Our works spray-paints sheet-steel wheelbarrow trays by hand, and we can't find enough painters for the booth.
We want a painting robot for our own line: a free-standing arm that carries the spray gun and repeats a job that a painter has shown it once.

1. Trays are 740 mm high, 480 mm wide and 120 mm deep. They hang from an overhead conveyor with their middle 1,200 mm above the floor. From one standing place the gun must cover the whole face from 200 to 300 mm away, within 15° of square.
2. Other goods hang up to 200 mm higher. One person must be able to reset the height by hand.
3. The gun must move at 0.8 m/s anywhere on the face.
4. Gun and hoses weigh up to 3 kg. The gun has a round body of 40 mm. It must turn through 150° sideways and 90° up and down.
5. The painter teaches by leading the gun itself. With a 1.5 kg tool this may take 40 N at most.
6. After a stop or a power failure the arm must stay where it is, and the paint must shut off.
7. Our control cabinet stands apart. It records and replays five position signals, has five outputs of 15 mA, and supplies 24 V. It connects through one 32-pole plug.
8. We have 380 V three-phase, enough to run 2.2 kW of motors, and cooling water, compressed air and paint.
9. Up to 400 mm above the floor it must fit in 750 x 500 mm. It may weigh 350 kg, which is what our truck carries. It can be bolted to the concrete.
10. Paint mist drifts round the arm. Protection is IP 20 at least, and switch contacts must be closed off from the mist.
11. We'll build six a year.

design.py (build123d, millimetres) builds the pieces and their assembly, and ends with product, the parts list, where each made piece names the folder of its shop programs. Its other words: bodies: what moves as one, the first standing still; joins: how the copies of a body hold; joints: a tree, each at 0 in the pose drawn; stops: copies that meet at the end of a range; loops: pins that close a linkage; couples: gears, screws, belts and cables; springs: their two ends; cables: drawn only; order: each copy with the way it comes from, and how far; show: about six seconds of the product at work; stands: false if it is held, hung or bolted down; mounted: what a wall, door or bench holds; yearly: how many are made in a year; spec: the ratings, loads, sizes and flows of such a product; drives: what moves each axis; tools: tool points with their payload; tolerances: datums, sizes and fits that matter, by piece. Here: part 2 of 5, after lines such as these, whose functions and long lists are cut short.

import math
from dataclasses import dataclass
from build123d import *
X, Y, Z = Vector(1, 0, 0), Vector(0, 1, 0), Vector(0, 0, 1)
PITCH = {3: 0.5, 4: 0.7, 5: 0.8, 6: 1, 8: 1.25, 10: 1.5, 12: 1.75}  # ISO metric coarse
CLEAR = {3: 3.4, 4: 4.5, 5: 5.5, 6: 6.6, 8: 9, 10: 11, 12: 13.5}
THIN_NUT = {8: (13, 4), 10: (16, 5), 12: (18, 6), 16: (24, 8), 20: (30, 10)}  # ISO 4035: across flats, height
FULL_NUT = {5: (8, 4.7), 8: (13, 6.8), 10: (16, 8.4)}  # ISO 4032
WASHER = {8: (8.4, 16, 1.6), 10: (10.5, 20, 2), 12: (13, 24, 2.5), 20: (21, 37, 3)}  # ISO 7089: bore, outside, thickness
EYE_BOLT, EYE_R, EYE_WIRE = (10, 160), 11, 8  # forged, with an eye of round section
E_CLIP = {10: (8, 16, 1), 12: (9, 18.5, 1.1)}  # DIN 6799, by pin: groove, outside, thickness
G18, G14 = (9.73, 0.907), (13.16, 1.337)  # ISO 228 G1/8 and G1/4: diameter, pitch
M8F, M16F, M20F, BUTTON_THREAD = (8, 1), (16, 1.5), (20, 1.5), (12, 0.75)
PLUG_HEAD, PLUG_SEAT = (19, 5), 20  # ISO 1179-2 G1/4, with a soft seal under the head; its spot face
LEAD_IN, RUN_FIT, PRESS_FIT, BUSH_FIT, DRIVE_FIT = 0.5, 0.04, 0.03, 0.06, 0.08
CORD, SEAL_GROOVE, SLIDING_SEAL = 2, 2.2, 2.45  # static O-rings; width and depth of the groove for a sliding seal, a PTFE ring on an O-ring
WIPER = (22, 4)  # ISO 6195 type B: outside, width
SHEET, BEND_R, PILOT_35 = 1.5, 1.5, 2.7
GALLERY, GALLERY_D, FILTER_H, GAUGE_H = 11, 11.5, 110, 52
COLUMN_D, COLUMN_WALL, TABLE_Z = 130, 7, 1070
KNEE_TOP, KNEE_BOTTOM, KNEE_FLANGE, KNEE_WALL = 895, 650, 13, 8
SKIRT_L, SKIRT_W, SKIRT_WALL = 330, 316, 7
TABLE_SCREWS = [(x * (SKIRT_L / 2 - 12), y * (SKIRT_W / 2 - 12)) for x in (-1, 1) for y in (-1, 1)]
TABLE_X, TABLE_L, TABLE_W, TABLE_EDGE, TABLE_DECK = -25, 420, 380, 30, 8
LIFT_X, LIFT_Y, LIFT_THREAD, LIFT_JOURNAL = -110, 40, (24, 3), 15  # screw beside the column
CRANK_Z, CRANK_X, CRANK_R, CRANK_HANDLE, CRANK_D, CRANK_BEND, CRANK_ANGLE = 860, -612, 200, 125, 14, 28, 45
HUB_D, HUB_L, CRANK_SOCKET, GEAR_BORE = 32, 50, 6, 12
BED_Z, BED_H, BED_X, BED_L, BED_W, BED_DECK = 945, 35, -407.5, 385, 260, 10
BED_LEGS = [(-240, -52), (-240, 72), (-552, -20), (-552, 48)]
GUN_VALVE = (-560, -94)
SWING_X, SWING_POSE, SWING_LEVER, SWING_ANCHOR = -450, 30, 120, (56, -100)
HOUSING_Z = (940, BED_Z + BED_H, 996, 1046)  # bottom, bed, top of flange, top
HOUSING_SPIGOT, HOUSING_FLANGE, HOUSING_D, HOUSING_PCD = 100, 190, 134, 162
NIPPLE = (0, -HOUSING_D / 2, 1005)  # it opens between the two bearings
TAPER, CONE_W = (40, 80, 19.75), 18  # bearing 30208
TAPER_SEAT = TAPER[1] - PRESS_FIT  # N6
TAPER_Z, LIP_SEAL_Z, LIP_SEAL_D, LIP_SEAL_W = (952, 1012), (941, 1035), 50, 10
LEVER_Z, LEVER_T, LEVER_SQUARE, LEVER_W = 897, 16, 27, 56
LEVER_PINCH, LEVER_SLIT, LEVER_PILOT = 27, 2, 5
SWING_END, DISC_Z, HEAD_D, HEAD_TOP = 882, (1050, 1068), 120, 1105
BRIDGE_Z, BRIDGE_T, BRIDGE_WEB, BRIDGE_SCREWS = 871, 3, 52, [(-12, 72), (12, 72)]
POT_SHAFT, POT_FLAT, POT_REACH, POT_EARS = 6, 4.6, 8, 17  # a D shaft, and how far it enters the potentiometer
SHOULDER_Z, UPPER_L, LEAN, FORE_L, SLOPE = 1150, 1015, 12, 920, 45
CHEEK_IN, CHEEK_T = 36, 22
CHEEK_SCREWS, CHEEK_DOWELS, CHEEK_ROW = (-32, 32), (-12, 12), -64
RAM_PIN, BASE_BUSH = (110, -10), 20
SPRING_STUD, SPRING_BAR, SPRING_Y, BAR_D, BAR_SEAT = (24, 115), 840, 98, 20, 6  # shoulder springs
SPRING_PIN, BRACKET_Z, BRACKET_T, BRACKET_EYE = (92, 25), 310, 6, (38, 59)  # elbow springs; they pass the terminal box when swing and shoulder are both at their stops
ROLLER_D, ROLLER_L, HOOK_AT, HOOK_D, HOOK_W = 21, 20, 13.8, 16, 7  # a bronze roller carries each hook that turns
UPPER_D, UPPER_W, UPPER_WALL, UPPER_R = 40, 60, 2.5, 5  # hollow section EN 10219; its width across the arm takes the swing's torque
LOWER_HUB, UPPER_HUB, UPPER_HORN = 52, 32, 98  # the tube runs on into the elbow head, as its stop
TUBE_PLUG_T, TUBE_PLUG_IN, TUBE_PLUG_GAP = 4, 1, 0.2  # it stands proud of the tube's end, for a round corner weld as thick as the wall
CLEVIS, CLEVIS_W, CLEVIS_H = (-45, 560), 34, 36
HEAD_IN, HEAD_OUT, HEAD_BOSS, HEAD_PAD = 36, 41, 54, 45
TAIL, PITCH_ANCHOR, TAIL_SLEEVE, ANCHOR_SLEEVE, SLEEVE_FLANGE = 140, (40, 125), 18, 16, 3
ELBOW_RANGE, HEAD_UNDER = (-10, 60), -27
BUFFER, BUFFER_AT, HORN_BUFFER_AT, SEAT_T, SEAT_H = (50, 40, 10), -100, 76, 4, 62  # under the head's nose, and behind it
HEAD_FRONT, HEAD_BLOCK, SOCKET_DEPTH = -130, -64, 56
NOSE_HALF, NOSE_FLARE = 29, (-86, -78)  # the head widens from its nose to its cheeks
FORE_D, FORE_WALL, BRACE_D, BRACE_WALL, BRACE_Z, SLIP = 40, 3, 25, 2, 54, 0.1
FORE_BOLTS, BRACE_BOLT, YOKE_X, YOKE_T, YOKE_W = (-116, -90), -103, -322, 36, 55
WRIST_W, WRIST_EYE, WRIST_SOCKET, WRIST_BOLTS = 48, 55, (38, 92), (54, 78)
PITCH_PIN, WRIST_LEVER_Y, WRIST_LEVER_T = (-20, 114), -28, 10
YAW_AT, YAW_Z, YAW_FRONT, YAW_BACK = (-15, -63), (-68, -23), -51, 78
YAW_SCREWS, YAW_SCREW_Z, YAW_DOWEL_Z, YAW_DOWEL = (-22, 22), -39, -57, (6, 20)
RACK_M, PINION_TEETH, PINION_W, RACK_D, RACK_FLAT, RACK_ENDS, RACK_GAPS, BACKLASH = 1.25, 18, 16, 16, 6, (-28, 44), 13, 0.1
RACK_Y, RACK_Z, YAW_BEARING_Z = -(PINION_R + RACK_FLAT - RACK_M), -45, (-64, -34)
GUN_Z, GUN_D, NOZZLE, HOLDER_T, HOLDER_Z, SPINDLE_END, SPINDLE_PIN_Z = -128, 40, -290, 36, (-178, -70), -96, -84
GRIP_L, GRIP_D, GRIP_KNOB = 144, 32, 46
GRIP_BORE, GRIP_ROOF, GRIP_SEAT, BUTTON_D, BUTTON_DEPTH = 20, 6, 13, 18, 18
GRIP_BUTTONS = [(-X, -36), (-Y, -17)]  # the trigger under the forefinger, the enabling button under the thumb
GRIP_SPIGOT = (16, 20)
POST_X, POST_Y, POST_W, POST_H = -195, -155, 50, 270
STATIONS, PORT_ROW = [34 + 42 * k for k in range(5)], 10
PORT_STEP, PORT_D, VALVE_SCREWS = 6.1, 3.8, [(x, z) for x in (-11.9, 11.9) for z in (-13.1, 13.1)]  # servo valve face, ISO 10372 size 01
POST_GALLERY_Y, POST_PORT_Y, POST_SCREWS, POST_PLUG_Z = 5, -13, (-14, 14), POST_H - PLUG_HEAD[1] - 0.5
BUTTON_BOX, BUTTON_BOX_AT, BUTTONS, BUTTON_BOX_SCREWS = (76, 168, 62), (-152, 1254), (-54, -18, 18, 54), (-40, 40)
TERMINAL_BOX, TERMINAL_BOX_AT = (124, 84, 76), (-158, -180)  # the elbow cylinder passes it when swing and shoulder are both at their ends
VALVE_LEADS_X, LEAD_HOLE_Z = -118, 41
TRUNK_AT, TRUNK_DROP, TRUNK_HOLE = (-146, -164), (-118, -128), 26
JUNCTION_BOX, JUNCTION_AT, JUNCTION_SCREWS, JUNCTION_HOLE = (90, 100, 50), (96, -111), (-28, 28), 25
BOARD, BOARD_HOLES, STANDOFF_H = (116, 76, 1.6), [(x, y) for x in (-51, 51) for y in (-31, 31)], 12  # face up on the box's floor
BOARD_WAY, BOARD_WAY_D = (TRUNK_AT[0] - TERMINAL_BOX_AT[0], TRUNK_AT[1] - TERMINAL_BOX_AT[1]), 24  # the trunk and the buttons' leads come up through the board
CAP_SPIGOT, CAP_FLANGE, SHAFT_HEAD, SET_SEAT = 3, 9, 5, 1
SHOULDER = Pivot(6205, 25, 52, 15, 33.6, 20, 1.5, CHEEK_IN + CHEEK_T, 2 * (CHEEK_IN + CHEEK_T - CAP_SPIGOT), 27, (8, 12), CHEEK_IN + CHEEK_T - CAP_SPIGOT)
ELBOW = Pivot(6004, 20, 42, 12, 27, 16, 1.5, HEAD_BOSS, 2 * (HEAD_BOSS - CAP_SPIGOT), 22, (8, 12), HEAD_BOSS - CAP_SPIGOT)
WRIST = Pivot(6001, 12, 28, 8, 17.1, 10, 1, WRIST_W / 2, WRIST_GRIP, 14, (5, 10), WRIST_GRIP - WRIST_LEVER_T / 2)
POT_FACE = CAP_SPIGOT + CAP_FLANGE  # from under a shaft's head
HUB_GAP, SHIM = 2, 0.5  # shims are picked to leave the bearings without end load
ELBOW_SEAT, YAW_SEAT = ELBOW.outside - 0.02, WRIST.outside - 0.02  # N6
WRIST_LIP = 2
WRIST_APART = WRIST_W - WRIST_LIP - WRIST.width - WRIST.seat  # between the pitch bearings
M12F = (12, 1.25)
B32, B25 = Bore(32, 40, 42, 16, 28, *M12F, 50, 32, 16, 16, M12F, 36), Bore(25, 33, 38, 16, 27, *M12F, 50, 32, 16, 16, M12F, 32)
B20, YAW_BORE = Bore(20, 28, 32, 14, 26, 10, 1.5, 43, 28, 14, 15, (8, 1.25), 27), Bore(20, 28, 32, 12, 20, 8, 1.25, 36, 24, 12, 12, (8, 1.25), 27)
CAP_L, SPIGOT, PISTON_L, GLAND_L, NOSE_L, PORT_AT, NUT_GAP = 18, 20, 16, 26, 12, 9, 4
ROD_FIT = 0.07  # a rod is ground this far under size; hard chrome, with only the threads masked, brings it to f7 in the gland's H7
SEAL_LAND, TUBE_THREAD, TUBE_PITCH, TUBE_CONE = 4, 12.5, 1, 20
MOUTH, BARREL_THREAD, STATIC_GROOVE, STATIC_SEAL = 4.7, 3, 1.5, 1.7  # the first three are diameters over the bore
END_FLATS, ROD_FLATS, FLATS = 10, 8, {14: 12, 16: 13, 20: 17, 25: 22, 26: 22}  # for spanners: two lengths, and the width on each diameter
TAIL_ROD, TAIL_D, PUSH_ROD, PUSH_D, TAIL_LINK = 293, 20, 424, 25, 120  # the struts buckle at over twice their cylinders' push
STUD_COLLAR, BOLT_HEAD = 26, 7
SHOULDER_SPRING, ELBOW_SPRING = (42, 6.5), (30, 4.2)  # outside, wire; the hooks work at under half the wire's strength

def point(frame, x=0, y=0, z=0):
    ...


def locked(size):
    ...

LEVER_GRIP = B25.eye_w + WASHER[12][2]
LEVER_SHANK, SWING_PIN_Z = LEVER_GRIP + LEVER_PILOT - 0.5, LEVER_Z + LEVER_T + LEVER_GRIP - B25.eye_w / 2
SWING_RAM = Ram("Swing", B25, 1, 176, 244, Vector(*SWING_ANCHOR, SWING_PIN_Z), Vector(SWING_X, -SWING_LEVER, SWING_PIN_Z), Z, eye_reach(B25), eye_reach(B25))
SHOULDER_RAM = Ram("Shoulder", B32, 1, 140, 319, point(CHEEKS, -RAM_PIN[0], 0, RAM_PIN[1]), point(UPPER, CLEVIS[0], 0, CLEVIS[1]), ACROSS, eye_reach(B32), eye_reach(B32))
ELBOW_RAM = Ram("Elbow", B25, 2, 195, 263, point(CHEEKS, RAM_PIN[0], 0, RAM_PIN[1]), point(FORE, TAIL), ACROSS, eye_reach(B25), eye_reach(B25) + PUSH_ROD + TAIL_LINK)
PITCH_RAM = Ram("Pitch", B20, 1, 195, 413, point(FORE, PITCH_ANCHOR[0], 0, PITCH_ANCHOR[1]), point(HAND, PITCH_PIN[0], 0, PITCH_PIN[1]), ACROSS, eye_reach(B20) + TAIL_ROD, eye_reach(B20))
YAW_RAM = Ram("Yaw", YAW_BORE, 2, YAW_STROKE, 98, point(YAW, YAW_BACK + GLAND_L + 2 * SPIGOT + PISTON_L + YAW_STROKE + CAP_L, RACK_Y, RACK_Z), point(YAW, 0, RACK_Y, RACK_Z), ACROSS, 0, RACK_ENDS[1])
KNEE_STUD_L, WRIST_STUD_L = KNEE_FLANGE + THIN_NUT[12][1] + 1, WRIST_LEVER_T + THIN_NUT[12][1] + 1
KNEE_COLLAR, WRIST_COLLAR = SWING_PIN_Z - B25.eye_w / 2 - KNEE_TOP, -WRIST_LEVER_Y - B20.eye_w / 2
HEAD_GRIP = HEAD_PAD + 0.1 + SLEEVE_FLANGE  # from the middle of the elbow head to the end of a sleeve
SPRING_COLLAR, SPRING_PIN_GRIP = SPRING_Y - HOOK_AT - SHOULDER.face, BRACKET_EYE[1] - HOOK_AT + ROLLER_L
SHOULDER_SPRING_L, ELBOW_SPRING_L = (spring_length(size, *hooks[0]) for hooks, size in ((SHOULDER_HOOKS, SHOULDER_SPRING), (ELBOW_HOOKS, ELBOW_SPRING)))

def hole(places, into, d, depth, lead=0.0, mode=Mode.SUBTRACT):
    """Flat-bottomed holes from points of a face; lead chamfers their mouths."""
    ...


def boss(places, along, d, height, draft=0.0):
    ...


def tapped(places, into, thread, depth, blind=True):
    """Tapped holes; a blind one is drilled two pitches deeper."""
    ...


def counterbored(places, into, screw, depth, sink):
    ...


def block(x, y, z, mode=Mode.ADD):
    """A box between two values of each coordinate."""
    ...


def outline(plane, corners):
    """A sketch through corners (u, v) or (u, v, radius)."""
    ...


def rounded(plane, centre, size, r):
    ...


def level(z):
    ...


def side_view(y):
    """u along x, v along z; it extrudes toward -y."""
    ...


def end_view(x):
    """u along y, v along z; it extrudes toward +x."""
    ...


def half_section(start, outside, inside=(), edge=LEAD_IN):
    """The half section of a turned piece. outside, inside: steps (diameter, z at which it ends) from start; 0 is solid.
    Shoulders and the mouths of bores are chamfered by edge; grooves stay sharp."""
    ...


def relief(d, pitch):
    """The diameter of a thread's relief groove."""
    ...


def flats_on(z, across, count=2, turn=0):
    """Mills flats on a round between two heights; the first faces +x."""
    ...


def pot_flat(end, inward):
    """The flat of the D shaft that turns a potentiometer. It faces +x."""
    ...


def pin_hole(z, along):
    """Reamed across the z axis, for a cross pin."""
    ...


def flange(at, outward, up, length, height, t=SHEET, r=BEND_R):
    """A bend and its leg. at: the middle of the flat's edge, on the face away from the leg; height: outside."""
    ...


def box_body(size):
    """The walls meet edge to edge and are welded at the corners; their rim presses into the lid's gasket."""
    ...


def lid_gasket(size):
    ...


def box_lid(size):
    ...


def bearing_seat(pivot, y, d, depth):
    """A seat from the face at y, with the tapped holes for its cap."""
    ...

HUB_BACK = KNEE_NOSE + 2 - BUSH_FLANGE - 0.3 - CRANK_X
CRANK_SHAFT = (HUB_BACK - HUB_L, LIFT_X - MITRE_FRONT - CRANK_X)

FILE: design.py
def make_crank_hub():
    start = CRANK_SHAFT[0]
    with BuildPart() as hub:
        revolve(half_section(start, [(HUB_D, HUB_BACK)], [(LIFT_JOURNAL, HUB_BACK)], edge=1), Axis.Z)
        hole([(HUB_D / 2, 0, 0)], -X, CRANK_D + 0.2, CRANK_SOCKET)
        pin_hole(0, Y)
    return hub.part


def make_crank():
    start = HUB_D / 2 - CRANK_SOCKET
    with BuildPart() as crank:
        with BuildLine() as path:
            FilletPolyline((start, 0, 0), (CRANK_R, 0, 0), (CRANK_R, 0, -CRANK_HANDLE), radius=CRANK_BEND)
        with BuildSketch(end_view(start)):
            Circle(CRANK_D / 2)
        sweep(path=path.line)
        chamfer([end.edge() for end in crank.faces().filter_by(GeomType.PLANE)], 1)
    return crank.part


def bed_body():
    top = BED_Z + BED_H
    with BuildPart() as bed:
        extrude(rounded(level(top), (BED_X, 0), (BED_L, BED_W), 30), -BED_H, taper=3)
        extrude(rounded(level(BED_Z), (BED_X, 0), (BED_L - 22, BED_W - 22), 20), BED_H - BED_DECK, taper=3, mode=Mode.SUBTRACT)
        fillet(bed.faces().filter_by(Plane.XY).sort_by(Axis.Z)[1].edges(), 3)
        boss([(SWING_X, 0, top)], -Z, HOUSING_FLANGE - 2, BED_H, 3)
        boss([(x, y, top) for x, y in BED_LEGS], -Z, 34, top - KNEE_TOP, 1.5)
        for x, y in BED_LEGS[:2]:
            extrude(rounded(level(top), (x + 10, y), (20, 28), 0), -BED_H, taper=3)
    return bed.part


HOUSING_SCREWS = [(HOUSING_PCD / 2 * math.cos(k * math.pi / 3), HOUSING_PCD / 2 * math.sin(k * math.pi / 3)) for k in range(6)]
GUN_VALVE_SCREWS = [(GUN_VALVE[0] + s * 20, GUN_VALVE[1] - s * 14) for s in (-1, 1)]


def make_bed():
    top = BED_Z + BED_H
    with BuildPart() as bed:
        add(bed_body())
        hole([(SWING_X, 0, top)], -Z, HOUSING_SPIGOT, BED_H, 1)
        tapped([(SWING_X + x, y, top) for x, y in HOUSING_SCREWS], -Z, 10, BED_H, blind=False)
        counterbored([(x, y, top) for x, y in BED_LEGS], -Z, 8, top - KNEE_TOP, 17)
        tapped([(SWING_X + x, y, BED_Z) for x, y in BRIDGE_SCREWS], Z, 5, 10)
        tapped([(x, y, top) for x, y in GUN_VALVE_SCREWS], -Z, 5, BED_DECK, blind=False)
    return bed.part


def table_body():
    """The top with its rim, on a skirt that is open toward the arm."""
    under, drop = TABLE_Z - TABLE_DECK, TABLE_Z - KNEE_TOP
    grow = 2 * drop * math.tan(math.radians(1))
    with BuildPart() as table:
        extrude(rounded(level(TABLE_Z), (TABLE_X, 0), (TABLE_L, TABLE_W), 14), -TABLE_EDGE, taper=3)
        extrude(rounded(level(TABLE_Z - TABLE_EDGE), (TABLE_X, 0), (TABLE_L - 15, TABLE_W - 15), 8), TABLE_EDGE - TABLE_DECK, taper=3, mode=Mode.SUBTRACT)
        a, b, t = (SKIRT_L + grow) / 2, (SKIRT_W + grow) / 2, SKIRT_WALL - 1 + grow
        left = TABLE_SCREWS[0][0]
        extrude(outline(level(TABLE_Z), [(left, -b), (a, -b, 16), (a, b, 16), (left, b), (left, b - t), (a - t, b - t, 8), (a - t, t - b, 8), (left, t - b)]), -drop, taper=1)
        boss([(x, y, under) for x, y in TABLE_SCREWS], -Z, 20 + grow, under - KNEE_TOP, 1)
        fillet(min(table.faces().filter_by(Plane.XY), key=lambda face: abs(face.center().Z - under)).edges(), 3)
    return table.part


def make_table():
    post = lambda places: [(POST_X + x, POST_Y + y, TABLE_Z) for x, y in places]
    with BuildPart() as table:
        add(table_body())
        hole([(0, 0, TABLE_Z)], -Z, COLUMN_D + 3, TABLE_DECK)  # the column passes when the knee is lowered
        tapped([(x, y, KNEE_TOP) for x, y in TABLE_SCREWS], Z, 8, 16)
        hole(post((x, POST_PORT_Y) for x in POST_SCREWS), -Z, CLEAR[8], TABLE_DECK)
        hole(post((s * GALLERY, POST_GALLERY_Y) for s in (-1, 1)), -Z, 20, TABLE_DECK)
        hole([(*TRUNK_DROP, TABLE_Z)], -Z, 20, TABLE_DECK)
    return table.part


# ================================================================ valve post and boxes
def make_valve_post():
    """Manifold for the five servo valves: two upright galleries, and two working ports at each station."""
    half = POST_W / 2
    with BuildPart() as post:
        extrude(rounded(level(0), (0, 0), (POST_W, POST_W), 0), POST_H)
        hole([(s * GALLERY, POST_GALLERY_Y, 0) for s in (-1, 1)], Z, GALLERY_D, POST_H)
        hole([(s * GALLERY, POST_GALLERY_Y, POST_H) for s in (-1, 1)], -Z, PLUG_SEAT, POST_H - POST_PLUG_Z)
        for z, seat, into, screw in ((0, 0, Z, 8), (POST_H, POST_PLUG_Z, -Z, 5)):
            tapped([(s * GALLERY, POST_GALLERY_Y, seat) for s in (-1, 1)], into, G14, 12)
            tapped([(x, POST_PORT_Y, z) for x in POST_SCREWS], into, screw, 14)
        rows = [z + s * PORT_ROW for z in STATIONS for s in (-1, 1)]
        hole([(s * PORT_STEP, half, z) for z in STATIONS for s in (-1, 1)], -Y, PORT_D, half - POST_GALLERY_Y)
        hole([(0, half, z + s * PORT_STEP) for z in STATIONS for s in (-1, 1)], -Y, PORT_D, half - POST_PORT_Y + 3)
        hole([(-half, POST_PORT_Y, z) for z in rows], X, 8, half + 3)
        tapped([(-half, POST_PORT_Y, z) for z in rows], X, G18, 8)
        tapped([(x, half, z + dz) for z in STATIONS for x, dz in VALVE_SCREWS], -Y, 4, 8)
        tapped([(half, POST_PORT_Y, BUTTON_BOX_AT[1] - TABLE_Z + z) for z in BUTTON_BOX_SCREWS], -X, 5, 10)
    return post.part


def make_button_box():
    with BuildPart() as box:
        box_body(BUTTON_BOX)
        hole([(POST_Y + POST_PORT_Y - BUTTON_BOX_AT[0], z, 0) for z in BUTTON_BOX_SCREWS], Z, CLEAR[5], SHEET)
        for s in (-1, 1):
            hole([(TRUNK_AT[1] - BUTTON_BOX_AT[0], s * BUTTON_BOX[1] / 2, TRUNK_AT[0] - POST_X - POST_W / 2)], Y * -s, TRUNK_HOLE if s > 0 else 16, SHEET)
    return box.part


def make_button_lid():
    with BuildPart() as lid:
        box_lid(BUTTON_BOX)
        hole([(0, y, BUTTON_BOX[2]) for y in BUTTONS], Z, 16.3, SHEET)
    return lid.part


def make_terminal_box():
    x0, y0 = TERMINAL_BOX_AT
    with BuildPart() as box:
        box_body(TERMINAL_BOX)
        hole([(POST_X + x - x0, POST_Y + POST_PORT_Y - y0, 0) for x in POST_SCREWS], Z, CLEAR[5], SHEET)
        hole([(TRUNK_AT[0] - x0, TRUNK_AT[1] - y0, 0)], Z, TRUNK_HOLE, SHEET)
        hole([(x, y, 0) for x, y in BOARD_HOLES], Z, 4.2, SHEET)
        hole([(VALVE_LEADS_X - x0, TERMINAL_BOX[1] / 2, LEAD_HOLE_Z)], -Y, 30, SHEET)
        hole([(-TERMINAL_BOX[0] / 2, 0, LEAD_HOLE_Z)], X, 30, SHEET)
    return box.part


def make_terminal_lid():
    with BuildPart() as lid:
        box_lid(TERMINAL_BOX)
    return lid.part


def make_button_gasket():
    return lid_gasket(BUTTON_BOX)


def make_terminal_gasket():
    return lid_gasket(TERMINAL_BOX)


def make_junction_gasket():
    return lid_gasket(JUNCTION_BOX)


def make_terminal_board():
    with BuildPart() as board:
        extrude(rounded(level(0), (0, 0), BOARD[:2], 0), BOARD[2])
        hole([(x, y, 0) for x, y in BOARD_HOLES], Z, 3.2, BOARD[2])
        hole([(*BOARD_WAY, 0)], Z, BOARD_WAY_D, BOARD[2])
    return board.part


JUNCTION_PORTS = (-22, 22)


def make_junction_box():
    w, h, depth = JUNCTION_BOX
    with BuildPart() as box:
        box_body(JUNCTION_BOX)
        hole([(0, h / 2, depth / 2)], -Y, JUNCTION_HOLE, SHEET)
        hole([(x, h / 2, depth / 2) for x in JUNCTION_SCREWS], -Y, PILOT_35, SHEET)
        hole([(JUNCTION_PORTS[0], -h / 2, depth / 2)], Y, 16, SHEET)
        hole([(JUNCTION_PORTS[1], -h / 2, depth / 2)], Y, 20.5, SHEET)
    return box.part


def make_junction_lid():
    with BuildPart() as lid:
        box_lid(JUNCTION_BOX)
    return lid.part


# ================================================================ swing
def make_swing_housing():
    bottom, bed, rim, top = HOUSING_Z
    with BuildPart() as housing:
        revolve(half_section(bottom, [(HOUSING_SPIGOT - RUN_FIT, bed), (HOUSING_FLANGE, rim), (HOUSING_D, top)],
                             [(TAPER_SEAT, TAPER_Z[0] + TAPER[2]), (TAPER[1] - 10, TAPER_Z[1]), (TAPER_SEAT, top)], edge=1), Axis.Z)
        hole([(x, y, rim) for x, y in HOUSING_SCREWS], -Z, CLEAR[10], rim - bed)
        tapped([NIPPLE], Y, M8F, 8)
        hole([NIPPLE], Y, 5, HOUSING_D / 2)
    return housing.part


def make_turntable():
    """Swing shaft and the head that carries the cheeks, in one piece."""
    with BuildPart() as table:
        revolve(half_section(BRIDGE_Z - POT_REACH, [(POT_SHAFT, SWING_END), (20, LEVER_Z - 2), (relief(*M20F), LEVER_Z + 1), (TAPER[0] - 3, LEVER_Z + LEVER_T + 1), (TAPER[0], TAPER_Z[1] + TAPER[2]),
                                         (LIP_SEAL_D, DISC_Z[0]), (HEAD_D, HEAD_TOP)]), Axis.Z)
        pot_flat(BRIDGE_Z - POT_REACH, 1)
        flats_on((LEVER_Z + 1, LEVER_Z + LEVER_T + 1), LEVER_SQUARE, 4, -SWING_POSE)
        for s in (-1, 1):
            block((-HEAD_D, HEAD_D), (s * CHEEK_IN, s * HEAD_D), (DISC_Z[1], HEAD_TOP), Mode.SUBTRACT)
            tapped([(x, s * CHEEK_IN, SHOULDER_Z + CHEEK_ROW) for x in CHEEK_SCREWS], Y * -s, 10, 20)
            hole([(x, s * CHEEK_IN, SHOULDER_Z + CHEEK_ROW) for x in CHEEK_DOWELS], Y * -s, 8, 17)
            hole([(x, s * CHEEK_IN, SHOULDER_Z + CHEEK_ROW) for x in CHEEK_DOWELS], Y * -s, 7.8, 17.5)
    return table.part


def make_seal_sleeve():
    length = TAPER_Z[0] - LEVER_Z - LEVER_T
    with BuildPart() as sleeve:
        revolve(half_section(0, [(LIP_SEAL_D, length)], [(TAPER[0] + 0.1, length)]), Axis.Z)
    return sleeve.part


def make_swing_spacer():
    """Between the two cones, faced to leave them a light preload: the nut is torqued through it, not through the rollers."""
    return spacer(48, TAPER[0], TAPER_Z[1] + TAPER[2] - TAPER_Z[0] - 2 * CONE_W)


def make_swing_lever():
    """A screw pinches its slit hub on the turntable's square."""
    half, back, tip = LEVER_W / 2, LEVER_PINCH + 11, (0, -SWING_LEVER, LEVER_T)
    with BuildPart() as lever:
        side = [(half, back, 3), (half, -14, 30), (14, -SWING_LEVER - 15, 13)]
        extrude(outline(level(0), side + [(-c[0], *c[1:]) for c in side[::-1]]), LEVER_T)
        extrude(rounded(level(0), (0, 0), (LEVER_SQUARE + 0.05, LEVER_SQUARE + 0.05), 0), LEVER_T, mode=Mode.SUBTRACT)
        hole([(half, LEVER_PINCH, LEVER_T / 2)], -X, CLEAR[8], half)
        tapped([(0, LEVER_PINCH, LEVER_T / 2)], -X, 8, half, blind=False)
        block((-LEVER_SLIT / 2, LEVER_SLIT / 2), (0, back), (0, LEVER_T), Mode.SUBTRACT)
        tapped([tip], -Z, 10, LEVER_T, blind=False)
        hole([tip], -Z, B25.pin, LEVER_PILOT)
    return lever.part


def make_pot_bridge():
    t, half, height = BRIDGE_T, 24, BED_Z - BRIDGE_Z
    with BuildPart() as bridge:
        block((-half, half), (-18, BRIDGE_WEB - t), (0, t))
        flange((0, BRIDGE_WEB - t, 0), Y, Z, 2 * half, height / 2, t, t)
        flange((0, BRIDGE_WEB + 2 * t, height), -Y, -Z, 2 * half, height / 2, t, t)
        block((-half, half), (BRIDGE_WEB + 2 * t, BRIDGE_SCREWS[0][1] + 10), (height - t, height))
        hole([(0, 0, 0)], Z, POT_SHAFT + 2, t)
        tapped([(s * POT_EARS, 0, 0) for s in (-1, 1)], Z, 3, t, blind=False)
        hole([(x, y, height) for x, y in BRIDGE_SCREWS], -Z, CLEAR[5], t)
    return bridge.part


# ================================================================ pivots
def pivot_shaft(pivot):
    """z = 0 under the hexagon head; the shaft runs toward -z. The set screw's seat and the potentiometer's flat both face +x."""
    end, top = -pivot.grip - THIN_NUT[pivot.nut][1] - 2, POT_FACE + POT_REACH
    with BuildPart() as shaft:
        revolve(half_section(end, [(pivot.nut, -pivot.grip - 1), (relief(pivot.nut, pivot.pitch), 1.5 - pivot.grip), (pivot.d, 0), (int(pivot.ring) - 1, SHAFT_HEAD), (POT_SHAFT, top)]), Axis.Z)
        flats_on((0, SHAFT_HEAD), pivot.flats, 6)
        pot_flat(top, -1)
        hole([(pivot.d / 2, 0, -pivot.set_at)], -X, pivot.set_screw[0] + 1, SET_SEAT)
    return shaft.part


def spacer(outside, bore, length):
    with BuildPart() as ring:
        revolve(half_section(0, [(outside, length)], [(bore + 0.1, length)], edge=0.3), Axis.Z)
    return ring.part


def bearing_cap(pivot, dome):
    """z = 0 on the face that it is screwed to. With dome it covers the nut; without, it carries the potentiometer."""
    room = THIN_NUT[pivot.nut][1] + 1 if dome else SHAFT_HEAD + 2 - CAP_SPIGOT
    top = room + 3 if dome else CAP_FLANGE
    with BuildPart() as cap:
        steps = [(pivot.outside - 0.1, 0), (pivot.outside + 21, CAP_FLANGE)] + [(pivot.outside + 2, top)] * dome
        revolve(half_section(-CAP_SPIGOT, steps, [(pivot.outside - 6, room), (0 if dome else POT_SHAFT + 1, top)]), Axis.Z)
        hole([(x, y, 0) for x, y in pivot.cap_screws], Z, CLEAR[4], CAP_FLANGE)
        if not dome:
            tapped([(s * POT_EARS, 0, top) for s in (-1, 1)], -Z, 3, CAP_FLANGE + CAP_SPIGOT, blind=False)
    return cap.part


def hub(outside, pivot, half):
    with BuildPart() as boss_:
        revolve(half_section(-half, [(outside, half)], [(pivot.d, half)]), Axis.Z)
        tapped([(outside / 2, 0, 0)], -X, pivot.set_screw[0], outside / 2, blind=False)
    return boss_.part


def pivot_gap(pivot, inner):
    return pivot.face - pivot.seat - inner + HUB_GAP - SHIM


def make_shoulder_shaft():
    return pivot_shaft(SHOULDER)


def make_elbow_shaft():
    return pivot_shaft(ELBOW)


def make_wrist_shaft():
    return pivot_shaft(WRIST)


def make_shoulder_spacer():
    return spacer(32, SHOULDER.d, pivot_gap(SHOULDER, CHEEK_IN))


def make_elbow_spacer():
    return spacer(26, ELBOW.d, pivot_gap(ELBOW, HEAD_IN))


def make_wrist_spacer():
    return spacer(16, WRIST.d, WRIST_APART)


def make_wrist_sleeve():
    return spacer(WRIST.outside - 0.1, WRIST.outside - 5, WRIST_APART)


def make_wrist_washer():
    return spacer(16, WRIST.d, WRIST_LIP - WRIST_LEVER_Y - WRIST_W / 2)


def make_shoulder_cap():
    return bearing_cap(SHOULDER, True)


def make_shoulder_pot_cap():
    return bearing_cap(SHOULDER, False)


def make_elbow_cap():
    return bearing_cap(ELBOW, True)


def make_elbow_pot_cap():
    return bearing_cap(ELBOW, False)


def make_wrist_pot_cap():
    return bearing_cap(WRIST, False)


def clip_end(pin, z):
    """The steps of a pin from the end of its journal at z: groove for the E-clip, and tip."""
    groove, _, thick = E_CLIP[pin]
    return [(pin - RUN_FIT, z), (groove, z + thick + 0.05), (pin - RUN_FIT, z + thick + 3)]


def headed_pin(pin, grip):
    with BuildPart() as part:
        revolve(half_section(-3, [(pin + 5, 0)] + clip_end(pin, grip + 0.3)), Axis.Z)
    return part.part


def make_spring_roller():
    """It turns with the hook in its groove, so that the wire doesn't rub."""
    with BuildPart() as roller:
        revolve(half_section(0, [(ROLLER_D, HOOK_AT - HOOK_W / 2), (HOOK_D, HOOK_AT + HOOK_W / 2), (ROLLER_D, ROLLER_L)], [(12, ROLLER_L)]), Axis.Z)
    return roller.part


def stud(size, thread, collar):
    """A pin that is screwed in at z = 0 and carries a rod end above its collar."""
    with BuildPart() as part:
        revolve(half_section(-thread, [(12, -3), (relief(12, PITCH[12]), 0), (STUD_COLLAR, collar)] + clip_end(size.pin, collar + size.eye_w + 0.3)), Axis.Z)
        flats_on((collar - ROD_FLATS, collar), FLATS[STUD_COLLAR])
    return part.part


def bolt_thread(pin):
    return pin - 2


def fitted_bolt(pin, shank, end):
    """It clamps a rod end's ball. z = 0 under the head; the thread is a size smaller than the shank."""
    d = bolt_thread(pin)
    with BuildPart() as part:
        revolve(half_section(-BOLT_HEAD, [(20, 0), (pin - RUN_FIT, shank), (relief(d, PITCH[d]), shank + 2.5), (d, end)]), Axis.Z)
        flats_on((-BOLT_HEAD, 0), FLATS[20])
    return part.part


def head_bolt(pin):
    """Clamped together, the two sleeves and the ball span the elbow head as one beam."""
    d = bolt_thread(pin)
    return fitted_bolt(pin, 2 * HEAD_GRIP - 2, 2 * HEAD_GRIP + WASHER[d][2] + FULL_NUT[d][1] + 2)


def head_sleeve(d, size):
    """z = 0 on the ball."""
    with BuildPart() as part:
        revolve(half_section(0, [(d - RUN_FIT, HEAD_GRIP - SLEEVE_FLANGE - size.eye_w / 2), (d + 6, HEAD_GRIP - size.eye_w / 2)], [(size.pin, HEAD_GRIP - size.eye_w / 2)], edge=0.3), Axis.Z)
    return part.part


def make_base_pin():
    return headed_pin(12, 2 * SHOULDER.face)


def make_clevis_pin():
    return headed_pin(12, CLEVIS_W)


def make_tail_pin():
    return head_bolt(B25.pin)


def make_anchor_pin():
    return head_bolt(B20.pin)


def make_base_spacer():
    """Pressed into a cheek from inside, it carries the pin right up to the rod end. z = 0 on the cheek's inner face."""
    with BuildPart() as part:
        revolve(half_section(B32.eye_w / 2 + 0.15 - CHEEK_IN, [(BASE_BUSH + 6, 0), (BASE_BUSH + PRESS_FIT, CHEEK_T)], [(B32.pin, CHEEK_T)]), Axis.Z)
    return part.part


def make_tail_spacer():
    return head_sleeve(TAIL_SLEEVE, B25)


def make_anchor_spacer():
    return head_sleeve(ANCHOR_SLEEVE, B20)


def make_lever_stud():
    """Torqued down on ball and washer; its shank stands in the lever."""
    return fitted_bolt(B25.pin, LEVER_SHANK, LEVER_GRIP + LEVER_T)


def make_knee_stud():
    return stud(B25, KNEE_STUD_L, KNEE_COLLAR)


def make_wrist_stud():
    return stud(B20, WRIST_STUD_L, WRIST_COLLAR)


def make_spring_stud():
    with BuildPart() as part:
        revolve(half_section(-18, [(10, -3), (relief(10, 1.5), 0), (STUD_COLLAR, SPRING_COLLAR)] + clip_end(12, SPRING_COLLAR + ROLLER_L + 0.3)), Axis.Z)
        flats_on((SPRING_COLLAR - ROD_FLATS, SPRING_COLLAR), FLATS[STUD_COLLAR])
    return part.part


def make_spring_pin():
    """Through the elbow head, with a roller and a clip at each end. z = 0 in the middle."""
    (d, journal), (groove, flank), (_, tip) = steps = clip_end(12, SPRING_PIN_GRIP + 0.3)
    with BuildPart() as part:
        revolve(half_section(-tip, [(d, -flank), (groove, -journal)] + steps), Axis.Z)
    return part.part


# ================================================================ shoulder and upper link
def make_cheek():
    """The nearer of the two; its origin is the middle of the shoulder."""
    outer, (px, pz), (sx, sz) = -SHOULDER.face, RAM_PIN, SPRING_STUD
    half = [(48, DISC_Z[1] - SHOULDER_Z), (52, -46, 20), (px + 19, pz - 21, 16), (px + 19, pz + 17, 16)]
    peak = [(sx + 16, 40, 24), (sx + 16, sz + 17, 14), (sx - 14, sz + 17, 14), (-34, 40, 30)]
    with BuildPart() as plate:
        extrude(outline(side_view(-CHEEK_IN), half + peak + [(-c[0], *c[1:]) for c in half[::-1]]), CHEEK_T)
        bearing_seat(SHOULDER, outer, SHOULDER.outside, SHOULDER.seat)
        hole([(s * px, outer, pz) for s in (-1, 1)], Y, BASE_BUSH, CHEEK_T)
        counterbored([(x, outer, CHEEK_ROW) for x in CHEEK_SCREWS], Y, 10, CHEEK_T, 10)
        hole([(x, outer, CHEEK_ROW) for x in CHEEK_DOWELS], Y, 8, CHEEK_T, LEAD_IN)
        tapped([(sx, outer, sz)], Y, 10, CHEEK_T, blind=False)
    return plate.part


def make_far_cheek():
    return mirror(make_cheek(), Plane.XZ)


def make_lower_hub():
    return hub(LOWER_HUB, SHOULDER, CHEEK_IN - HUB_GAP)


def make_upper_hub():
    return hub(UPPER_HUB, ELBOW, HEAD_IN - HUB_GAP)


UPPER_CUT = (17, UPPER_L + UPPER_HORN)


def upper_section(z, off=0.0):
    """The upper tube's outline, grown by off."""
    return rounded(level(z), (0, 0), (UPPER_D + 2 * off, UPPER_W + 2 * off), UPPER_R + off)

def make_upper_tube():
    """Its foot is notched to the lower hub, and the upper hub passes through it. The set screw's hole vents it while its plug is welded in."""
    start, end = UPPER_CUT
    with BuildPart() as tube:
        extrude(upper_section(start), end - start)
        extrude(upper_section(start, -UPPER_WALL), end - start, mode=Mode.SUBTRACT)
        for z, d in ((0, LOWER_HUB), (UPPER_L, UPPER_HUB + SLIP), (SPRING_BAR, BAR_D + SLIP)):
            hole([(0, -UPPER_W, z)], Y, d, 2 * UPPER_W)
        hole([(0, 0, UPPER_L)], X, CLEAR[ELBOW.set_screw[0]], UPPER_D)
    return tube.part


def make_tube_plug():
    """Welded all round in the upper tube's end, it backs the wall under the elbow's buffer."""
    with BuildPart() as plug:
        extrude(upper_section(0, -UPPER_WALL - TUBE_PLUG_GAP), TUBE_PLUG_T)
    return plug.part


def make_spring_bar():
    """The eye bolts pass along x; each is locked between two nuts on the flats at an end."""
    end = SPRING_Y + 12
    with BuildPart() as bar:
        revolve(half_section(-end, [(BAR_D, end)]), Axis.Z)
        for z in (-end, SPRING_Y - 14):
            flats_on((z, z + 26), 2 * BAR_SEAT)
        hole([(BAR_SEAT, 0, s * SPRING_Y) for s in (-1, 1)], -X, EYE_BOLT[0] + 0.2, BAR_D)
    return bar.part


def make_spring_bracket():
    """A collar on the upper tube, with an ear for the eye bolt of each elbow spring."""
    (x, y), a, b = BRACKET_EYE, UPPER_D / 2 + 8, UPPER_W / 2 + 8
    half = [(a + 2, 14, 8), (x + 12, y - 10, 8), (x + 12, y + 12, 10), (x - 10, y + 12, 10), (-a, b, 12)]
    with BuildPart() as bracket:
        extrude(outline(level(0), half + [(u, -v, radius) for u, v, radius in half[::-1]]), BRACKET_T)
        extrude(upper_section(0, 0.2), BRACKET_T, mode=Mode.SUBTRACT)
        hole([(x, s * y, 0) for s in (-1, 1)], Z, EYE_BOLT[0] + 0.2, BRACKET_T)
    return bracket.part


def make_clevis():
    """Its origin is on the tube's axis, level with the pin. Its foot spans the tube's face, so that the side walls take the thrust."""
    x, half, gap, face, foot = CLEVIS[0], CLEVIS_W / 2, B32.eye_w / 2 + 0.5, -UPPER_D / 2, UPPER_W / 2 - UPPER_R
    side = [(face, foot, 0), (face - 4, foot, 0), (face - 12, half, 6), (x - 20, half, 0)]
    with BuildPart() as clevis:
        extrude(outline(level(-CLEVIS_H), side + [(u, -v, radius) for u, v, radius in side[::-1]]), 2 * CLEVIS_H)
        extrude(outline(side_view(UPPER_W / 2), [(0, -CLEVIS_H / 2), (0, CLEVIS_H / 2), (x - 15, CLEVIS_H / 2, 14), (x - 15, -CLEVIS_H / 2, 14)]), UPPER_W, mode=Mode.INTERSECT)
        extrude(outline(level(-CLEVIS_H), [(x - 30, -gap), (x + 19, -gap, 5.5), (x + 19, gap, 5.5), (x - 30, gap)]), 2 * CLEVIS_H, mode=Mode.SUBTRACT)
        hole([(x, -half, 0)], Y, 12, CLEVIS_W)
    return clevis.part


def make_elbow_buffer():
    """The two main cylinders together could take the elbow past its range; at each end of it the head's nose lies flat on one of these pads."""
    with BuildPart() as buffer:
        extrude(rounded(level(0), (0, 0), BUFFER[:2], 3), BUFFER[2])
    return buffer.part


def make_buffer_seat():
    """A channel whose legs straddle the upper tube and are welded to its sides."""
    half, flat = BUFFER[0] / 2, UPPER_W / 2 - SEAT_T
    with BuildPart() as seat:
        block((-half, half), (-flat, flat), (0, SEAT_T))
        for s in (-1, 1):
            flange((0, s * flat, 0), Y * s, Z, 2 * half, SEAT_H, SEAT_T, SEAT_T)
    return seat.part


def spring(size, length):
    """A tension spring, from the middle of the wire at one hook's crown to the other's."""
    (outside, wire), r = size, (size[0] - size[1]) / 2
    with BuildPart() as coil:
        revolve(half_section(2 * r - wire / 2, [(outside, length - 2 * r + wire / 2)], [(outside - 2 * wire, length - 2 * r + wire / 2)], edge=0), Axis.Z)
        for z, s in ((r, 1), (length - r, -1)):
            with BuildSketch(level(z)) as section:
                with Locations((r, 0)):
                    Circle(wire / 2 - 0.05)
            revolve(section.sketch, Axis((0, 0, z), Y * s), 180)
            boss([(-r, 0, z)], Z * s, wire - 0.1, r)
        block((-outside, outside), (-outside, outside), (0, length), Mode.INTERSECT)
    return coil.part


def make_shoulder_spring():
    return spring(SHOULDER_SPRING, SHOULDER_SPRING_L)


def make_elbow_spring():
    return spring(ELBOW_SPRING, ELBOW_SPRING_L)


# ================================================================ elbow and forearm
HEAD_PINS = [(TAIL, 0, TAIL_SLEEVE), (*PITCH_ANCHOR, ANCHOR_SLEEVE), (*SPRING_PIN, 12)]


def head_outside():
    top = BRACE_Z + 19
    shape = [(HEAD_FRONT, HEAD_UNDER), (-50, HEAD_UNDER, 30), (-22, -43, 30), (30, -43, 60), (TAIL + 25, -24, 24), (TAIL + 25, 147, 62), (16, 147, 22), (-26, top, 30), (HEAD_FRONT, top)]
    with BuildPart() as head:
        for s in (-1, 1):
            extrude(outline(side_view(0), shape), s * HEAD_OUT, taper=2)
        for s in (-1, 1):
            extrude(outline(level(0), [(HEAD_FRONT, s * NOSE_HALF), (NOSE_FLARE[0], s * NOSE_HALF, 5), (NOSE_FLARE[1], s * HEAD_OUT, 10), (HEAD_BLOCK, s * HEAD_OUT), (HEAD_FRONT, s * HEAD_BOSS)]),
                    top, both=True, mode=Mode.SUBTRACT)
        flanks = [f for f in head.faces() if abs(f.normal_at().Y) > 0.3]
        fillet([e for f in flanks for e in f.edges() if e.center().X > HEAD_BLOCK or e.bounding_box().size.Z < top], 7)
        for s in (-1, 1):
            boss([(0, s * HEAD_IN, 0)], Y * s, ELBOW.outside + 25, HEAD_BOSS - HEAD_IN, 3)
            for x, z, d in HEAD_PINS:
                boss([(x, s * HEAD_IN, z)], Y * s, d + 12, HEAD_PAD - HEAD_IN, 3)
    return head.part


def head_hollow():
    """Between the cheeks: open below for the upper link and push rod, and in front for the pitch cylinder. The nose's back is sloped to meet the buffer on the upper tube's end."""
    back, opened = TAIL + 19, Rot(0, SLOPE - LEAN - ELBOW_RANGE[1], 0)
    high, low = (point(opened, -UPPER_D / 2 - BUFFER[2], 0, HORN_BUFFER_AT + s * (BUFFER[1] / 2 + 4)) for s in (1, -1))
    with BuildPart() as hollow:
        extrude(outline(side_view(HEAD_IN), [(HEAD_BLOCK, -16), (HEAD_BLOCK - 9, HEAD_UNDER - 1), (HEAD_BLOCK - 9, -80), (200, -80), (200, 34), (back, 34, 2), (back, 141, 56), (72, 141, 2), (72, 185),
                                             (high.X, 185), (high.X, high.Z), (low.X, low.Z, 4), (HEAD_BLOCK, 10, 6)]), 2 * HEAD_IN)
    return hollow.part


def cross_bolt_holes(places, into, half):
    """Across a tube's socket: clearance in the first wall, thread in the second."""
    hole([Vector(p) - into * half for p in places], into, CLEAR[6], half)
    tapped(places, into, 6, half, blind=False)


def make_elbow_head():
    with BuildPart() as head:
        add(head_outside())
        add(head_hollow(), mode=Mode.SUBTRACT)
        for s in (-1, 1):
            bearing_seat(ELBOW, s * HEAD_BOSS, ELBOW_SEAT, HEAD_BOSS)
        for x, z, d in HEAD_PINS:
            hole([(x, -HEAD_PAD, z)], Y, d, 2 * HEAD_PAD)
        bolts = [(x, 0, 0) for x in FORE_BOLTS] + [(BRACE_BOLT, 0, BRACE_Z)]
        cross_bolt_holes(bolts, Y, HEAD_IN)
        hole([(x, -HEAD_OUT, z) for x, _, z in bolts], Y, 11, HEAD_OUT - YOKE_W / 2)
        hole([(HEAD_FRONT - 2, 0, 0)], X, FORE_D + SLIP, SOCKET_DEPTH + 2)
        hole([(HEAD_FRONT - 2, 0, BRACE_Z)], X, BRACE_D + SLIP, SOCKET_DEPTH + 2)
        block((HEAD_FRONT - 2, HEAD_FRONT + 2), (-50, 50), (-50, 100), Mode.SUBTRACT)
        for z, d in ((0, FORE_D), (BRACE_Z, BRACE_D)):
            hole([(HEAD_FRONT + 2, 0, z)], X, d + SLIP, 2, LEAD_IN)
    return head.part


FORE_TUBE = (WRIST_SOCKET[0] - FORE_L, HEAD_FRONT + SOCKET_DEPTH)
BRACE_TUBE = (YOKE_X - YOKE_T / 2, HEAD_FRONT + SOCKET_DEPTH)


def forearm_tube(d, wall, ends):
    boss([(ends[0], 0, 0)], X, d, ends[1] - ends[0])
    hole([(ends[0], 0, 0)], X, d - 2 * wall, ends[1] - ends[0])


def make_forearm_tube():
    with BuildPart() as tube:
        forearm_tube(FORE_D, FORE_WALL, FORE_TUBE)
        hole([(x, -FORE_D, 0) for x in (*FORE_BOLTS, YOKE_X)], Y, 6.2, 2 * FORE_D)
        hole([(x - FORE_L, 0, -FORE_D) for x in WRIST_BOLTS], Z, 6.2, 2 * FORE_D)
    return tube.part


def make_forearm_brace():
    with BuildPart() as tube:
        forearm_tube(BRACE_D, BRACE_WALL, BRACE_TUBE)
        hole([(x, -BRACE_D, 0) for x in (BRACE_BOLT, YOKE_X)], Y, 6.2, 2 * BRACE_D)
    return tube.part


def make_forearm_yoke():
    half = YOKE_W / 2
    with BuildPart() as yoke:
        extrude(outline(end_view(-YOKE_T / 2), [(-half, HEAD_UNDER, 19), (half, HEAD_UNDER, 19), (half, BRACE_Z + 17, 11), (-half, BRACE_Z + 17, 11)]), YOKE_T)
        for z, d in ((0, FORE_D), (BRACE_Z, BRACE_D)):
            hole([(YOKE_T / 2, 0, z)], -X, d + SLIP, YOKE_T, LEAD_IN)
        cross_bolt_holes([(0, 0, 0), (0, 0, BRACE_Z)], Y, half)
    return yoke.part


# ================================================================ wrist
def make_wrist_eye():
    """The forearm's end: a socket for the tube and the seats of the pitch bearings."""
    half, r = WRIST_W / 2, WRIST_EYE / 2
    with BuildPart() as eye:
        extrude(outline(side_view(half), [(-r, -r, r - 1), (WRIST_SOCKET[1], -r), (WRIST_SOCKET[1], r), (-r, r, r - 1)]), WRIST_W)
        bearing_seat(WRIST, half, WRIST.outside, WRIST_W - WRIST_LIP)
        hole([(WRIST_SOCKET[1], 0, 0)], -X, FORE_D + SLIP, WRIST_SOCKET[1] - WRIST_SOCKET[0], LEAD_IN)
        cross_bolt_holes([(x, 0, 0) for x in WRIST_BOLTS], -Z, r)
    return eye.part


def make_wrist_lever():
    (px, pz), x0, outer = PITCH_PIN, YAW_AT[0], WRIST_LEVER_Y - WRIST_LEVER_T
    with BuildPart() as lever:
        extrude(outline(side_view(WRIST_LEVER_Y), [(x0 - 31, YAW_Z[0], 6), (x0 + 31, YAW_Z[0], 6), (x0 + 33, 10, 20), (px + 14, pz + 14, 13), (px - 14, pz + 14, 13), (x0 - 15, -10, 20), (x0 - 31, -26, 8)]), WRIST_LEVER_T)
        hole([(0, WRIST_LEVER_Y, 0)], -Y, WRIST.d, WRIST_LEVER_T, LEAD_IN)
        tapped([(0, outer + WRIST_LEVER_T / 2, 0)], X, WRIST.set_screw[0], 30, blind=False)
        tapped([(px, outer, pz)], Y, 12, WRIST_LEVER_T, blind=False)
        counterbored([(x0 + x, WRIST_LEVER_Y, YAW_SCREW_Z) for x in YAW_SCREWS], -Y, 6, WRIST_LEVER_T, 6)
        hole([(x0 + x, outer, YAW_DOWEL_Z) for x in YAW_SCREWS], Y, YAW_DOWEL[0], WRIST_LEVER_T)
    return lever.part


YAW_FACE = WRIST_LEVER_Y - WRIST_LEVER_T - YAW_AT[1]


def make_yaw_housing():
    """Its origin is on the yaw axis, level with the pitch axis."""
    (bottom, top), near, far = YAW_Z, RACK_Y - 16, RACK_Y + 16
    with BuildPart() as housing:
        extrude(outline(level(bottom), [(YAW_FRONT, near, 3), (YAW_BACK, near), (YAW_BACK, far), (30, far, 9), (30, YAW_FACE, 2), (-30, YAW_FACE, 2), (-30, far - 4, 9), (YAW_FRONT, far - 4, 3)]), top - bottom)
        hole([(0, 0, top)], -Z, YAW_SEAT, top - YAW_BEARING_Z[0], LEAD_IN)
        hole([(0, 0, top)], -Z, WRIST.outside - 5, top - bottom)
        tapped([(x, y, top) for x, y in WRIST.cap_screws], -Z, 4, 8)
        hole([(YAW_BACK, RACK_Y, RACK_Z)], -X, RACK_D, YAW_BACK - YAW_FRONT)
        tapped([(YAW_BACK, RACK_Y, RACK_Z)], -X, M20F, NOSE_L + 3)
        tapped([(x, YAW_FACE, YAW_SCREW_Z) for x in YAW_SCREWS], -Y, 6, 14)
        hole([(x, YAW_FACE, YAW_DOWEL_Z) for x in YAW_SCREWS], -Y, YAW_DOWEL[0], 12, LEAD_IN)
        hole([(x, YAW_FACE, YAW_DOWEL_Z) for x in YAW_SCREWS], -Y, YAW_DOWEL[0] - 0.2, 13)
    return housing.part


def involute_teeth(z, module, teeth):
    """The outline of a 20 degree spur gear with a tooth on +x."""
    r = module * teeth / 2
    base, tip, root = r * math.cos(math.radians(20)), r + module, r - 1.25 * module
    involute = lambda radius: math.tan(a := math.acos(base / radius)) - a
    half = lambda radius: (math.pi * module / 2 - BACKLASH / 2) / (2 * r) + involute(r) - involute(radius)
    radii = [base + (tip - base) * k / 4 for k in range(5)]
    polar = lambda radius, a: (radius * math.cos(a), radius * math.sin(a))
    with BuildSketch(level(z)) as gear:
        with BuildLine():
            for a in (2 * math.pi * k / teeth for k in range(teeth)):
                for s in (-1, 1):
                    Line(polar(root, a + s * half(base)), polar(base, a + s * half(base)))
                    Spline(*[polar(radius, a + s * half(radius)) for radius in radii])
                ThreePointArc(polar(tip, a - half(tip)), polar(tip, a), polar(tip, a + half(tip)))
                ThreePointArc(polar(root, a + half(base)), polar(root, a + math.pi / teeth), polar(root, a + 2 * math.pi / teeth - half(base)))
        make_face()
    return gear.sketch


SPINDLE_TOP, SPINDLE_TIP, PINION_Z = YAW_Z[1] + 1, YAW_Z[1] + CAP_FLANGE + POT_REACH, (RACK_Z - PINION_W / 2, RACK_Z + PINION_W / 2)


def make_yaw_spindle():
    """Pinion on its shaft; the lower end is the 12 mm bar of the gun mount."""
    with BuildPart() as spindle:
        revolve(half_section(SPINDLE_END, [(WRIST.d, YAW_BEARING_Z[0] + WRIST.width), (16, YAW_BEARING_Z[1]), (WRIST.d, SPINDLE_TOP), (POT_SHAFT, SPINDLE_TIP)]), Axis.Z)
        extrude(involute_teeth(PINION_Z[0], RACK_M, PINION_TEETH), PINION_W)
        pot_flat(SPINDLE_TIP, -1)
        pin_hole(SPINDLE_PIN_Z, X)
    return spindle.part


def make_rack():
    """Along z, with a gap at z = 0; its teeth point to +x."""
    pitch, line, slope = math.pi * RACK_M, RACK_FLAT - RACK_M, math.tan(math.radians(20))
    width = lambda x: pitch / 4 + BACKLASH / 4 + (x - line) * slope
    root, past = line - 1.25 * RACK_M, RACK_FLAT + 0.2
    with BuildPart() as rack:
        revolve(half_section(RACK_ENDS[0], [(RACK_D - RUN_FIT, RACK_ENDS[1])]), Axis.Z)
        block((RACK_FLAT, RACK_D), (-RACK_D, RACK_D), RACK_ENDS, Mode.SUBTRACT)
        for z in (pitch * (k - RACK_GAPS // 2) for k in range(RACK_GAPS)):
            extrude(outline(side_view(RACK_D), [(root, z - width(root)), (past, z - width(past)), (past, z + width(past)), (root, z + width(root))]), 2 * RACK_D, mode=Mode.SUBTRACT)
        tapped([(0, 0, RACK_ENDS[1])], -Z, 8, YAW_BORE.stub + 1)
    return rack.part


def make_gun_holder():
    (bottom, top), r = HOLDER_Z, GUN_D / 2 + 9
    half = [(14, top, 2), (14, GUN_Z + 34, 9), (r, GUN_Z + 16, 18), (r, GUN_Z - 16, 18), (14, GUN_Z - 31, 9), (14, bottom, 2)]
    with BuildPart() as holder:
        extrude(outline(end_view(-HOLDER_T / 2), half + [(-c[0], *c[1:]) for c in half[::-1]]), HOLDER_T)
        hole([(-HOLDER_T / 2, 0, GUN_Z)], X, GUN_D + SLIP, HOLDER_T, LEAD_IN)
        hole([(0, 0, top)], -Z, WRIST.d, top - SPINDLE_END + 1, LEAD_IN)
        hole([(0, 0, top)], -Z, WRIST.d - 0.2, top - SPINDLE_END + 3)
        pin_hole(SPINDLE_PIN_Z, Y)
        tapped([(0, -r, GUN_Z)], Y, 6, 12, blind=False)
        hole([(0, 0, bottom)], Z, GRIP_SPIGOT[0], GRIP_SPIGOT[1] + 1, LEAD_IN)
        hole([(0, 0, bottom)], Z, GRIP_SPIGOT[0] - 0.2, GRIP_SPIGOT[1] + 3)
        pin_hole(bottom + GRIP_SPIGOT[1] / 2, Y)
    return holder.part


def make_grip():
    """The painter leads the arm by it: trigger and enabling button stand square to each other, so that neither is pressed by holding the other.
    It is hollow for their leads. z = 0 at the holder; it hangs toward -z."""
    r, knob, end, (spigot, top) = GRIP_D / 2, GRIP_KNOB / 2, -GRIP_L, ((GRIP_SPIGOT[0] - RUN_FIT) / 2, GRIP_SPIGOT[1])
    with BuildPart() as grip:
        revolve(outline(Plane.XZ, [(0, top), (spigot - LEAD_IN, top), (spigot, top - LEAD_IN), (spigot, 0), (r - 1, 0), (r, -1), (r, end + 58, 10), (knob, end + 44, 8), (knob, end, 8), (0, end)]), Axis.Z)
        pin_hole(top / 2, Y)
        hole([(0, 0, end)], Z, GRIP_BORE, GRIP_L - GRIP_ROOF)
        for out, z in GRIP_BUTTONS:
            hole([out * GRIP_SEAT + Z * z], out, BUTTON_D + 1, r)
            tapped([Z * z], out, BUTTON_THREAD, r, blind=False)
    return grip.part


# ================================================================ cylinders
def spigot(size, z, toward):
    """The steps of the spigot that cap and gland screw into the tube, from the tube's end at z: groove for the static seal, thread, pilot."""
    steps = [(size.bore + STATIC_GROOVE, SEAL_LAND - 0.5), (size.bore + BARREL_THREAD, TUBE_THREAD - 0.5), (size.bore - 0.1, SPIGOT)]
    if toward > 0:
        return [(d, z + end) for d, end in steps]
    return [(d, z - start) for (d, _), start in zip(steps, [0] + [end for _, end in steps])][::-1]


ROD_SEAL, WIPER_AT, OIL_WAY = GLAND_L - 4, GLAND_L + NOSE_L - WIPER[1], 5


def oil_port(size, z, blind):
    face = size.end / 2 - 1.5
    hole([(size.end / 2, 0, z)], -X, 15, 1.5)
    tapped([(face, 0, z)], -X, G18, 7.5 if blind else face, blind)
    if blind:
        hole([(face, 0, z)], -X, OIL_WAY, face)


def threaded_end(thread, z, length):
    """Steps of a rod's threaded end that starts at the shoulder z and points up."""
    return [(relief(*thread), z + 2.5), (thread[0], z + length)]


def eye_thread(size):
    return size.pin, size.pitch


def cap_stub(size):
    """The length of the M12 stub at the back of a cap: for a rod end and its nut, or for the tail rod."""
    return {B20: B25.stub, YAW_BORE: 0}.get(size, size.stub + locked(size))


def cap(size):
    with BuildPart() as part:
        back = [(M12F[0], -2.5), (relief(*M12F), 0)] * (cap_stub(size) > 0)
        revolve(half_section(-cap_stub(size), back + [(size.end, CAP_L)] + spigot(size, CAP_L, 1)), Axis.Z)
        hole([(0, 0, CAP_L + SPIGOT)], -Z, OIL_WAY + 1, SPIGOT + PORT_AT + 3)
        hole([(0, 0, CAP_L + SPIGOT)], -Z, size.bore - 8, 1)  # oil gets behind a piston that lies on the cap
        oil_port(size, CAP_L - PORT_AT, blind=True)
        flats_on((0, END_FLATS), size.flats, turn=90)
    return part.part


def gland(size):
    """z = 0 at the tube's end. It guides the rod, and holds rod seal and wiper; the yaw's is screwed into the housing, which covers its rod."""
    end, covered = GLAND_L + NOSE_L, size is YAW_BORE
    nose = [(relief(*M20F), GLAND_L + 3)] * covered + [(size.nose, end)]
    guide = [(size.rod, ROD_SEAL - SEAL_GROOVE / 2), (size.rod + 2 * SLIDING_SEAL, ROD_SEAL + SEAL_GROOVE / 2)] + ([(size.rod, end)] if covered else [(size.rod, WIPER_AT), (WIPER[0], end)])
    with BuildPart() as part:
        revolve(half_section(-SPIGOT, spigot(size, 0, -1) + [(size.end, GLAND_L)] + nose, [(min(size.rod + 4, size.bore - 3), PORT_AT + 6)] + guide), Axis.Z)
        oil_port(size, PORT_AT, blind=False)
        flats_on((GLAND_L - END_FLATS, GLAND_L), size.flats, turn=90)
    return part.part


def piston(size):
    a, b, d = (PISTON_L - SEAL_GROOVE) / 2, (PISTON_L + SEAL_GROOVE) / 2, size.bore - RUN_FIT
    with BuildPart() as part:
        revolve(half_section(0, [(d, a), (size.bore - 2 * SLIDING_SEAL, b), (d, PISTON_L)], [(size.piston[0], PISTON_L)]), Axis.Z)
        hole([(s * (size.bore + size.piston[0]) / 4, 0, 0) for s in (-1, 1)], Z, 3, 4)  # for a pin spanner
    return part.part


def tube(ram):
    """From each end: a cone into the static seal's land, the thread, and a cone that leads the piston's seal into the bore."""
    r, outside, end, run = ram.size.bore / 2, ram.size.tube / 2, ram.tube, 1 / math.tan(math.radians(TUBE_CONE))
    land, thread, core, cone = r + MOUTH / 2, r + BARREL_THREAD / 2, r + (BARREL_THREAD - TUBE_PITCH) / 2, TUBE_THREAD + 1.5
    mouth = [(outside, 0.3), (outside - 0.3, 0), (land + 0.45, 0), (land, 0.45 * run), (land, SEAL_LAND), (thread, SEAL_LAND), (thread, TUBE_THREAD), (core, TUBE_THREAD), (core, cone), (r, cone + (core - r) * run)]
    with BuildPart() as part:
        revolve(outline(Plane.XZ, mouth + [(u, end - v) for u, v in mouth[::-1]]), Axis.Z)
    return part.part


def rod_tip(ram):
    return ram.size.stub + (-2 if ram is YAW_RAM else locked(ram.size))


def rod(ram):
    """z = 0 at the shoulder on which the piston seats."""
    size = ram.size
    with BuildPart() as part:
        revolve(half_section(1 - PISTON_L, [(size.piston[0], -2.5), (relief(*size.piston), 0), (size.rod - ROD_FIT, ram.rod)] + threaded_end(eye_thread(size), ram.rod, rod_tip(ram))), Axis.Z)
        if ram is not YAW_RAM:  # that rod is held by the rack's flat
            flats_on((ram.rod - ROD_FLATS, ram.rod), FLATS[size.rod])
    return part.part


def make_cap_32():
    return cap(B32)


def make_cap_25():
    return cap(B25)


def make_cap_20():
    return cap(B20)


def make_yaw_cap():
    return cap(YAW_BORE)


def make_gland_32():
    return gland(B32)


def make_gland_25():
    return gland(B25)


def make_gland_20():
    return gland(B20)


def make_yaw_gland():
    return gland(YAW_BORE)


def make_piston_32():
    return piston(B32)


def make_piston_25():
    return piston(B25)


def make_piston_20():
    return piston(B20)


def make_swing_tube():
    return tube(SWING_RAM)


def make_shoulder_tube():
    return tube(SHOULDER_RAM)


def make_elbow_tube():
    return tube(ELBOW_RAM)


def make_pitch_tube():
    return tube(PITCH_RAM)


def make_yaw_tube():
    return tube(YAW_RAM)


def make_swing_rod():
    return rod(SWING_RAM)


def make_shoulder_rod():
    return rod(SHOULDER_RAM)


def make_elbow_rod():
    return rod(ELBOW_RAM)


def make_pitch_rod():
    return rod(PITCH_RAM)


def make_yaw_rod():
    return rod(YAW_RAM)


def extension(size, d, length, tip):
    """Tapped at z = 0, with a threaded end at the top."""
    with BuildPart() as part:
        revolve(half_section(0, [(d, length)] + threaded_end(eye_thread(size), length, tip)), Axis.Z)
        tapped([(0, 0, 0)], Z, M12F, B25.stub + 2)
        flats_on((length - END_FLATS, length), FLATS[d])
    return part.part


def make_push_rod():
    return extension(B25, PUSH_D, PUSH_ROD, B25.stub)


def make_tail_rod():
    return extension(B20, TAIL_D, TAIL_ROD, B20.stub + locked(B20))


def make_tail_link():
    return extension(B25, PUSH_D, TAIL_LINK, B25.stub)
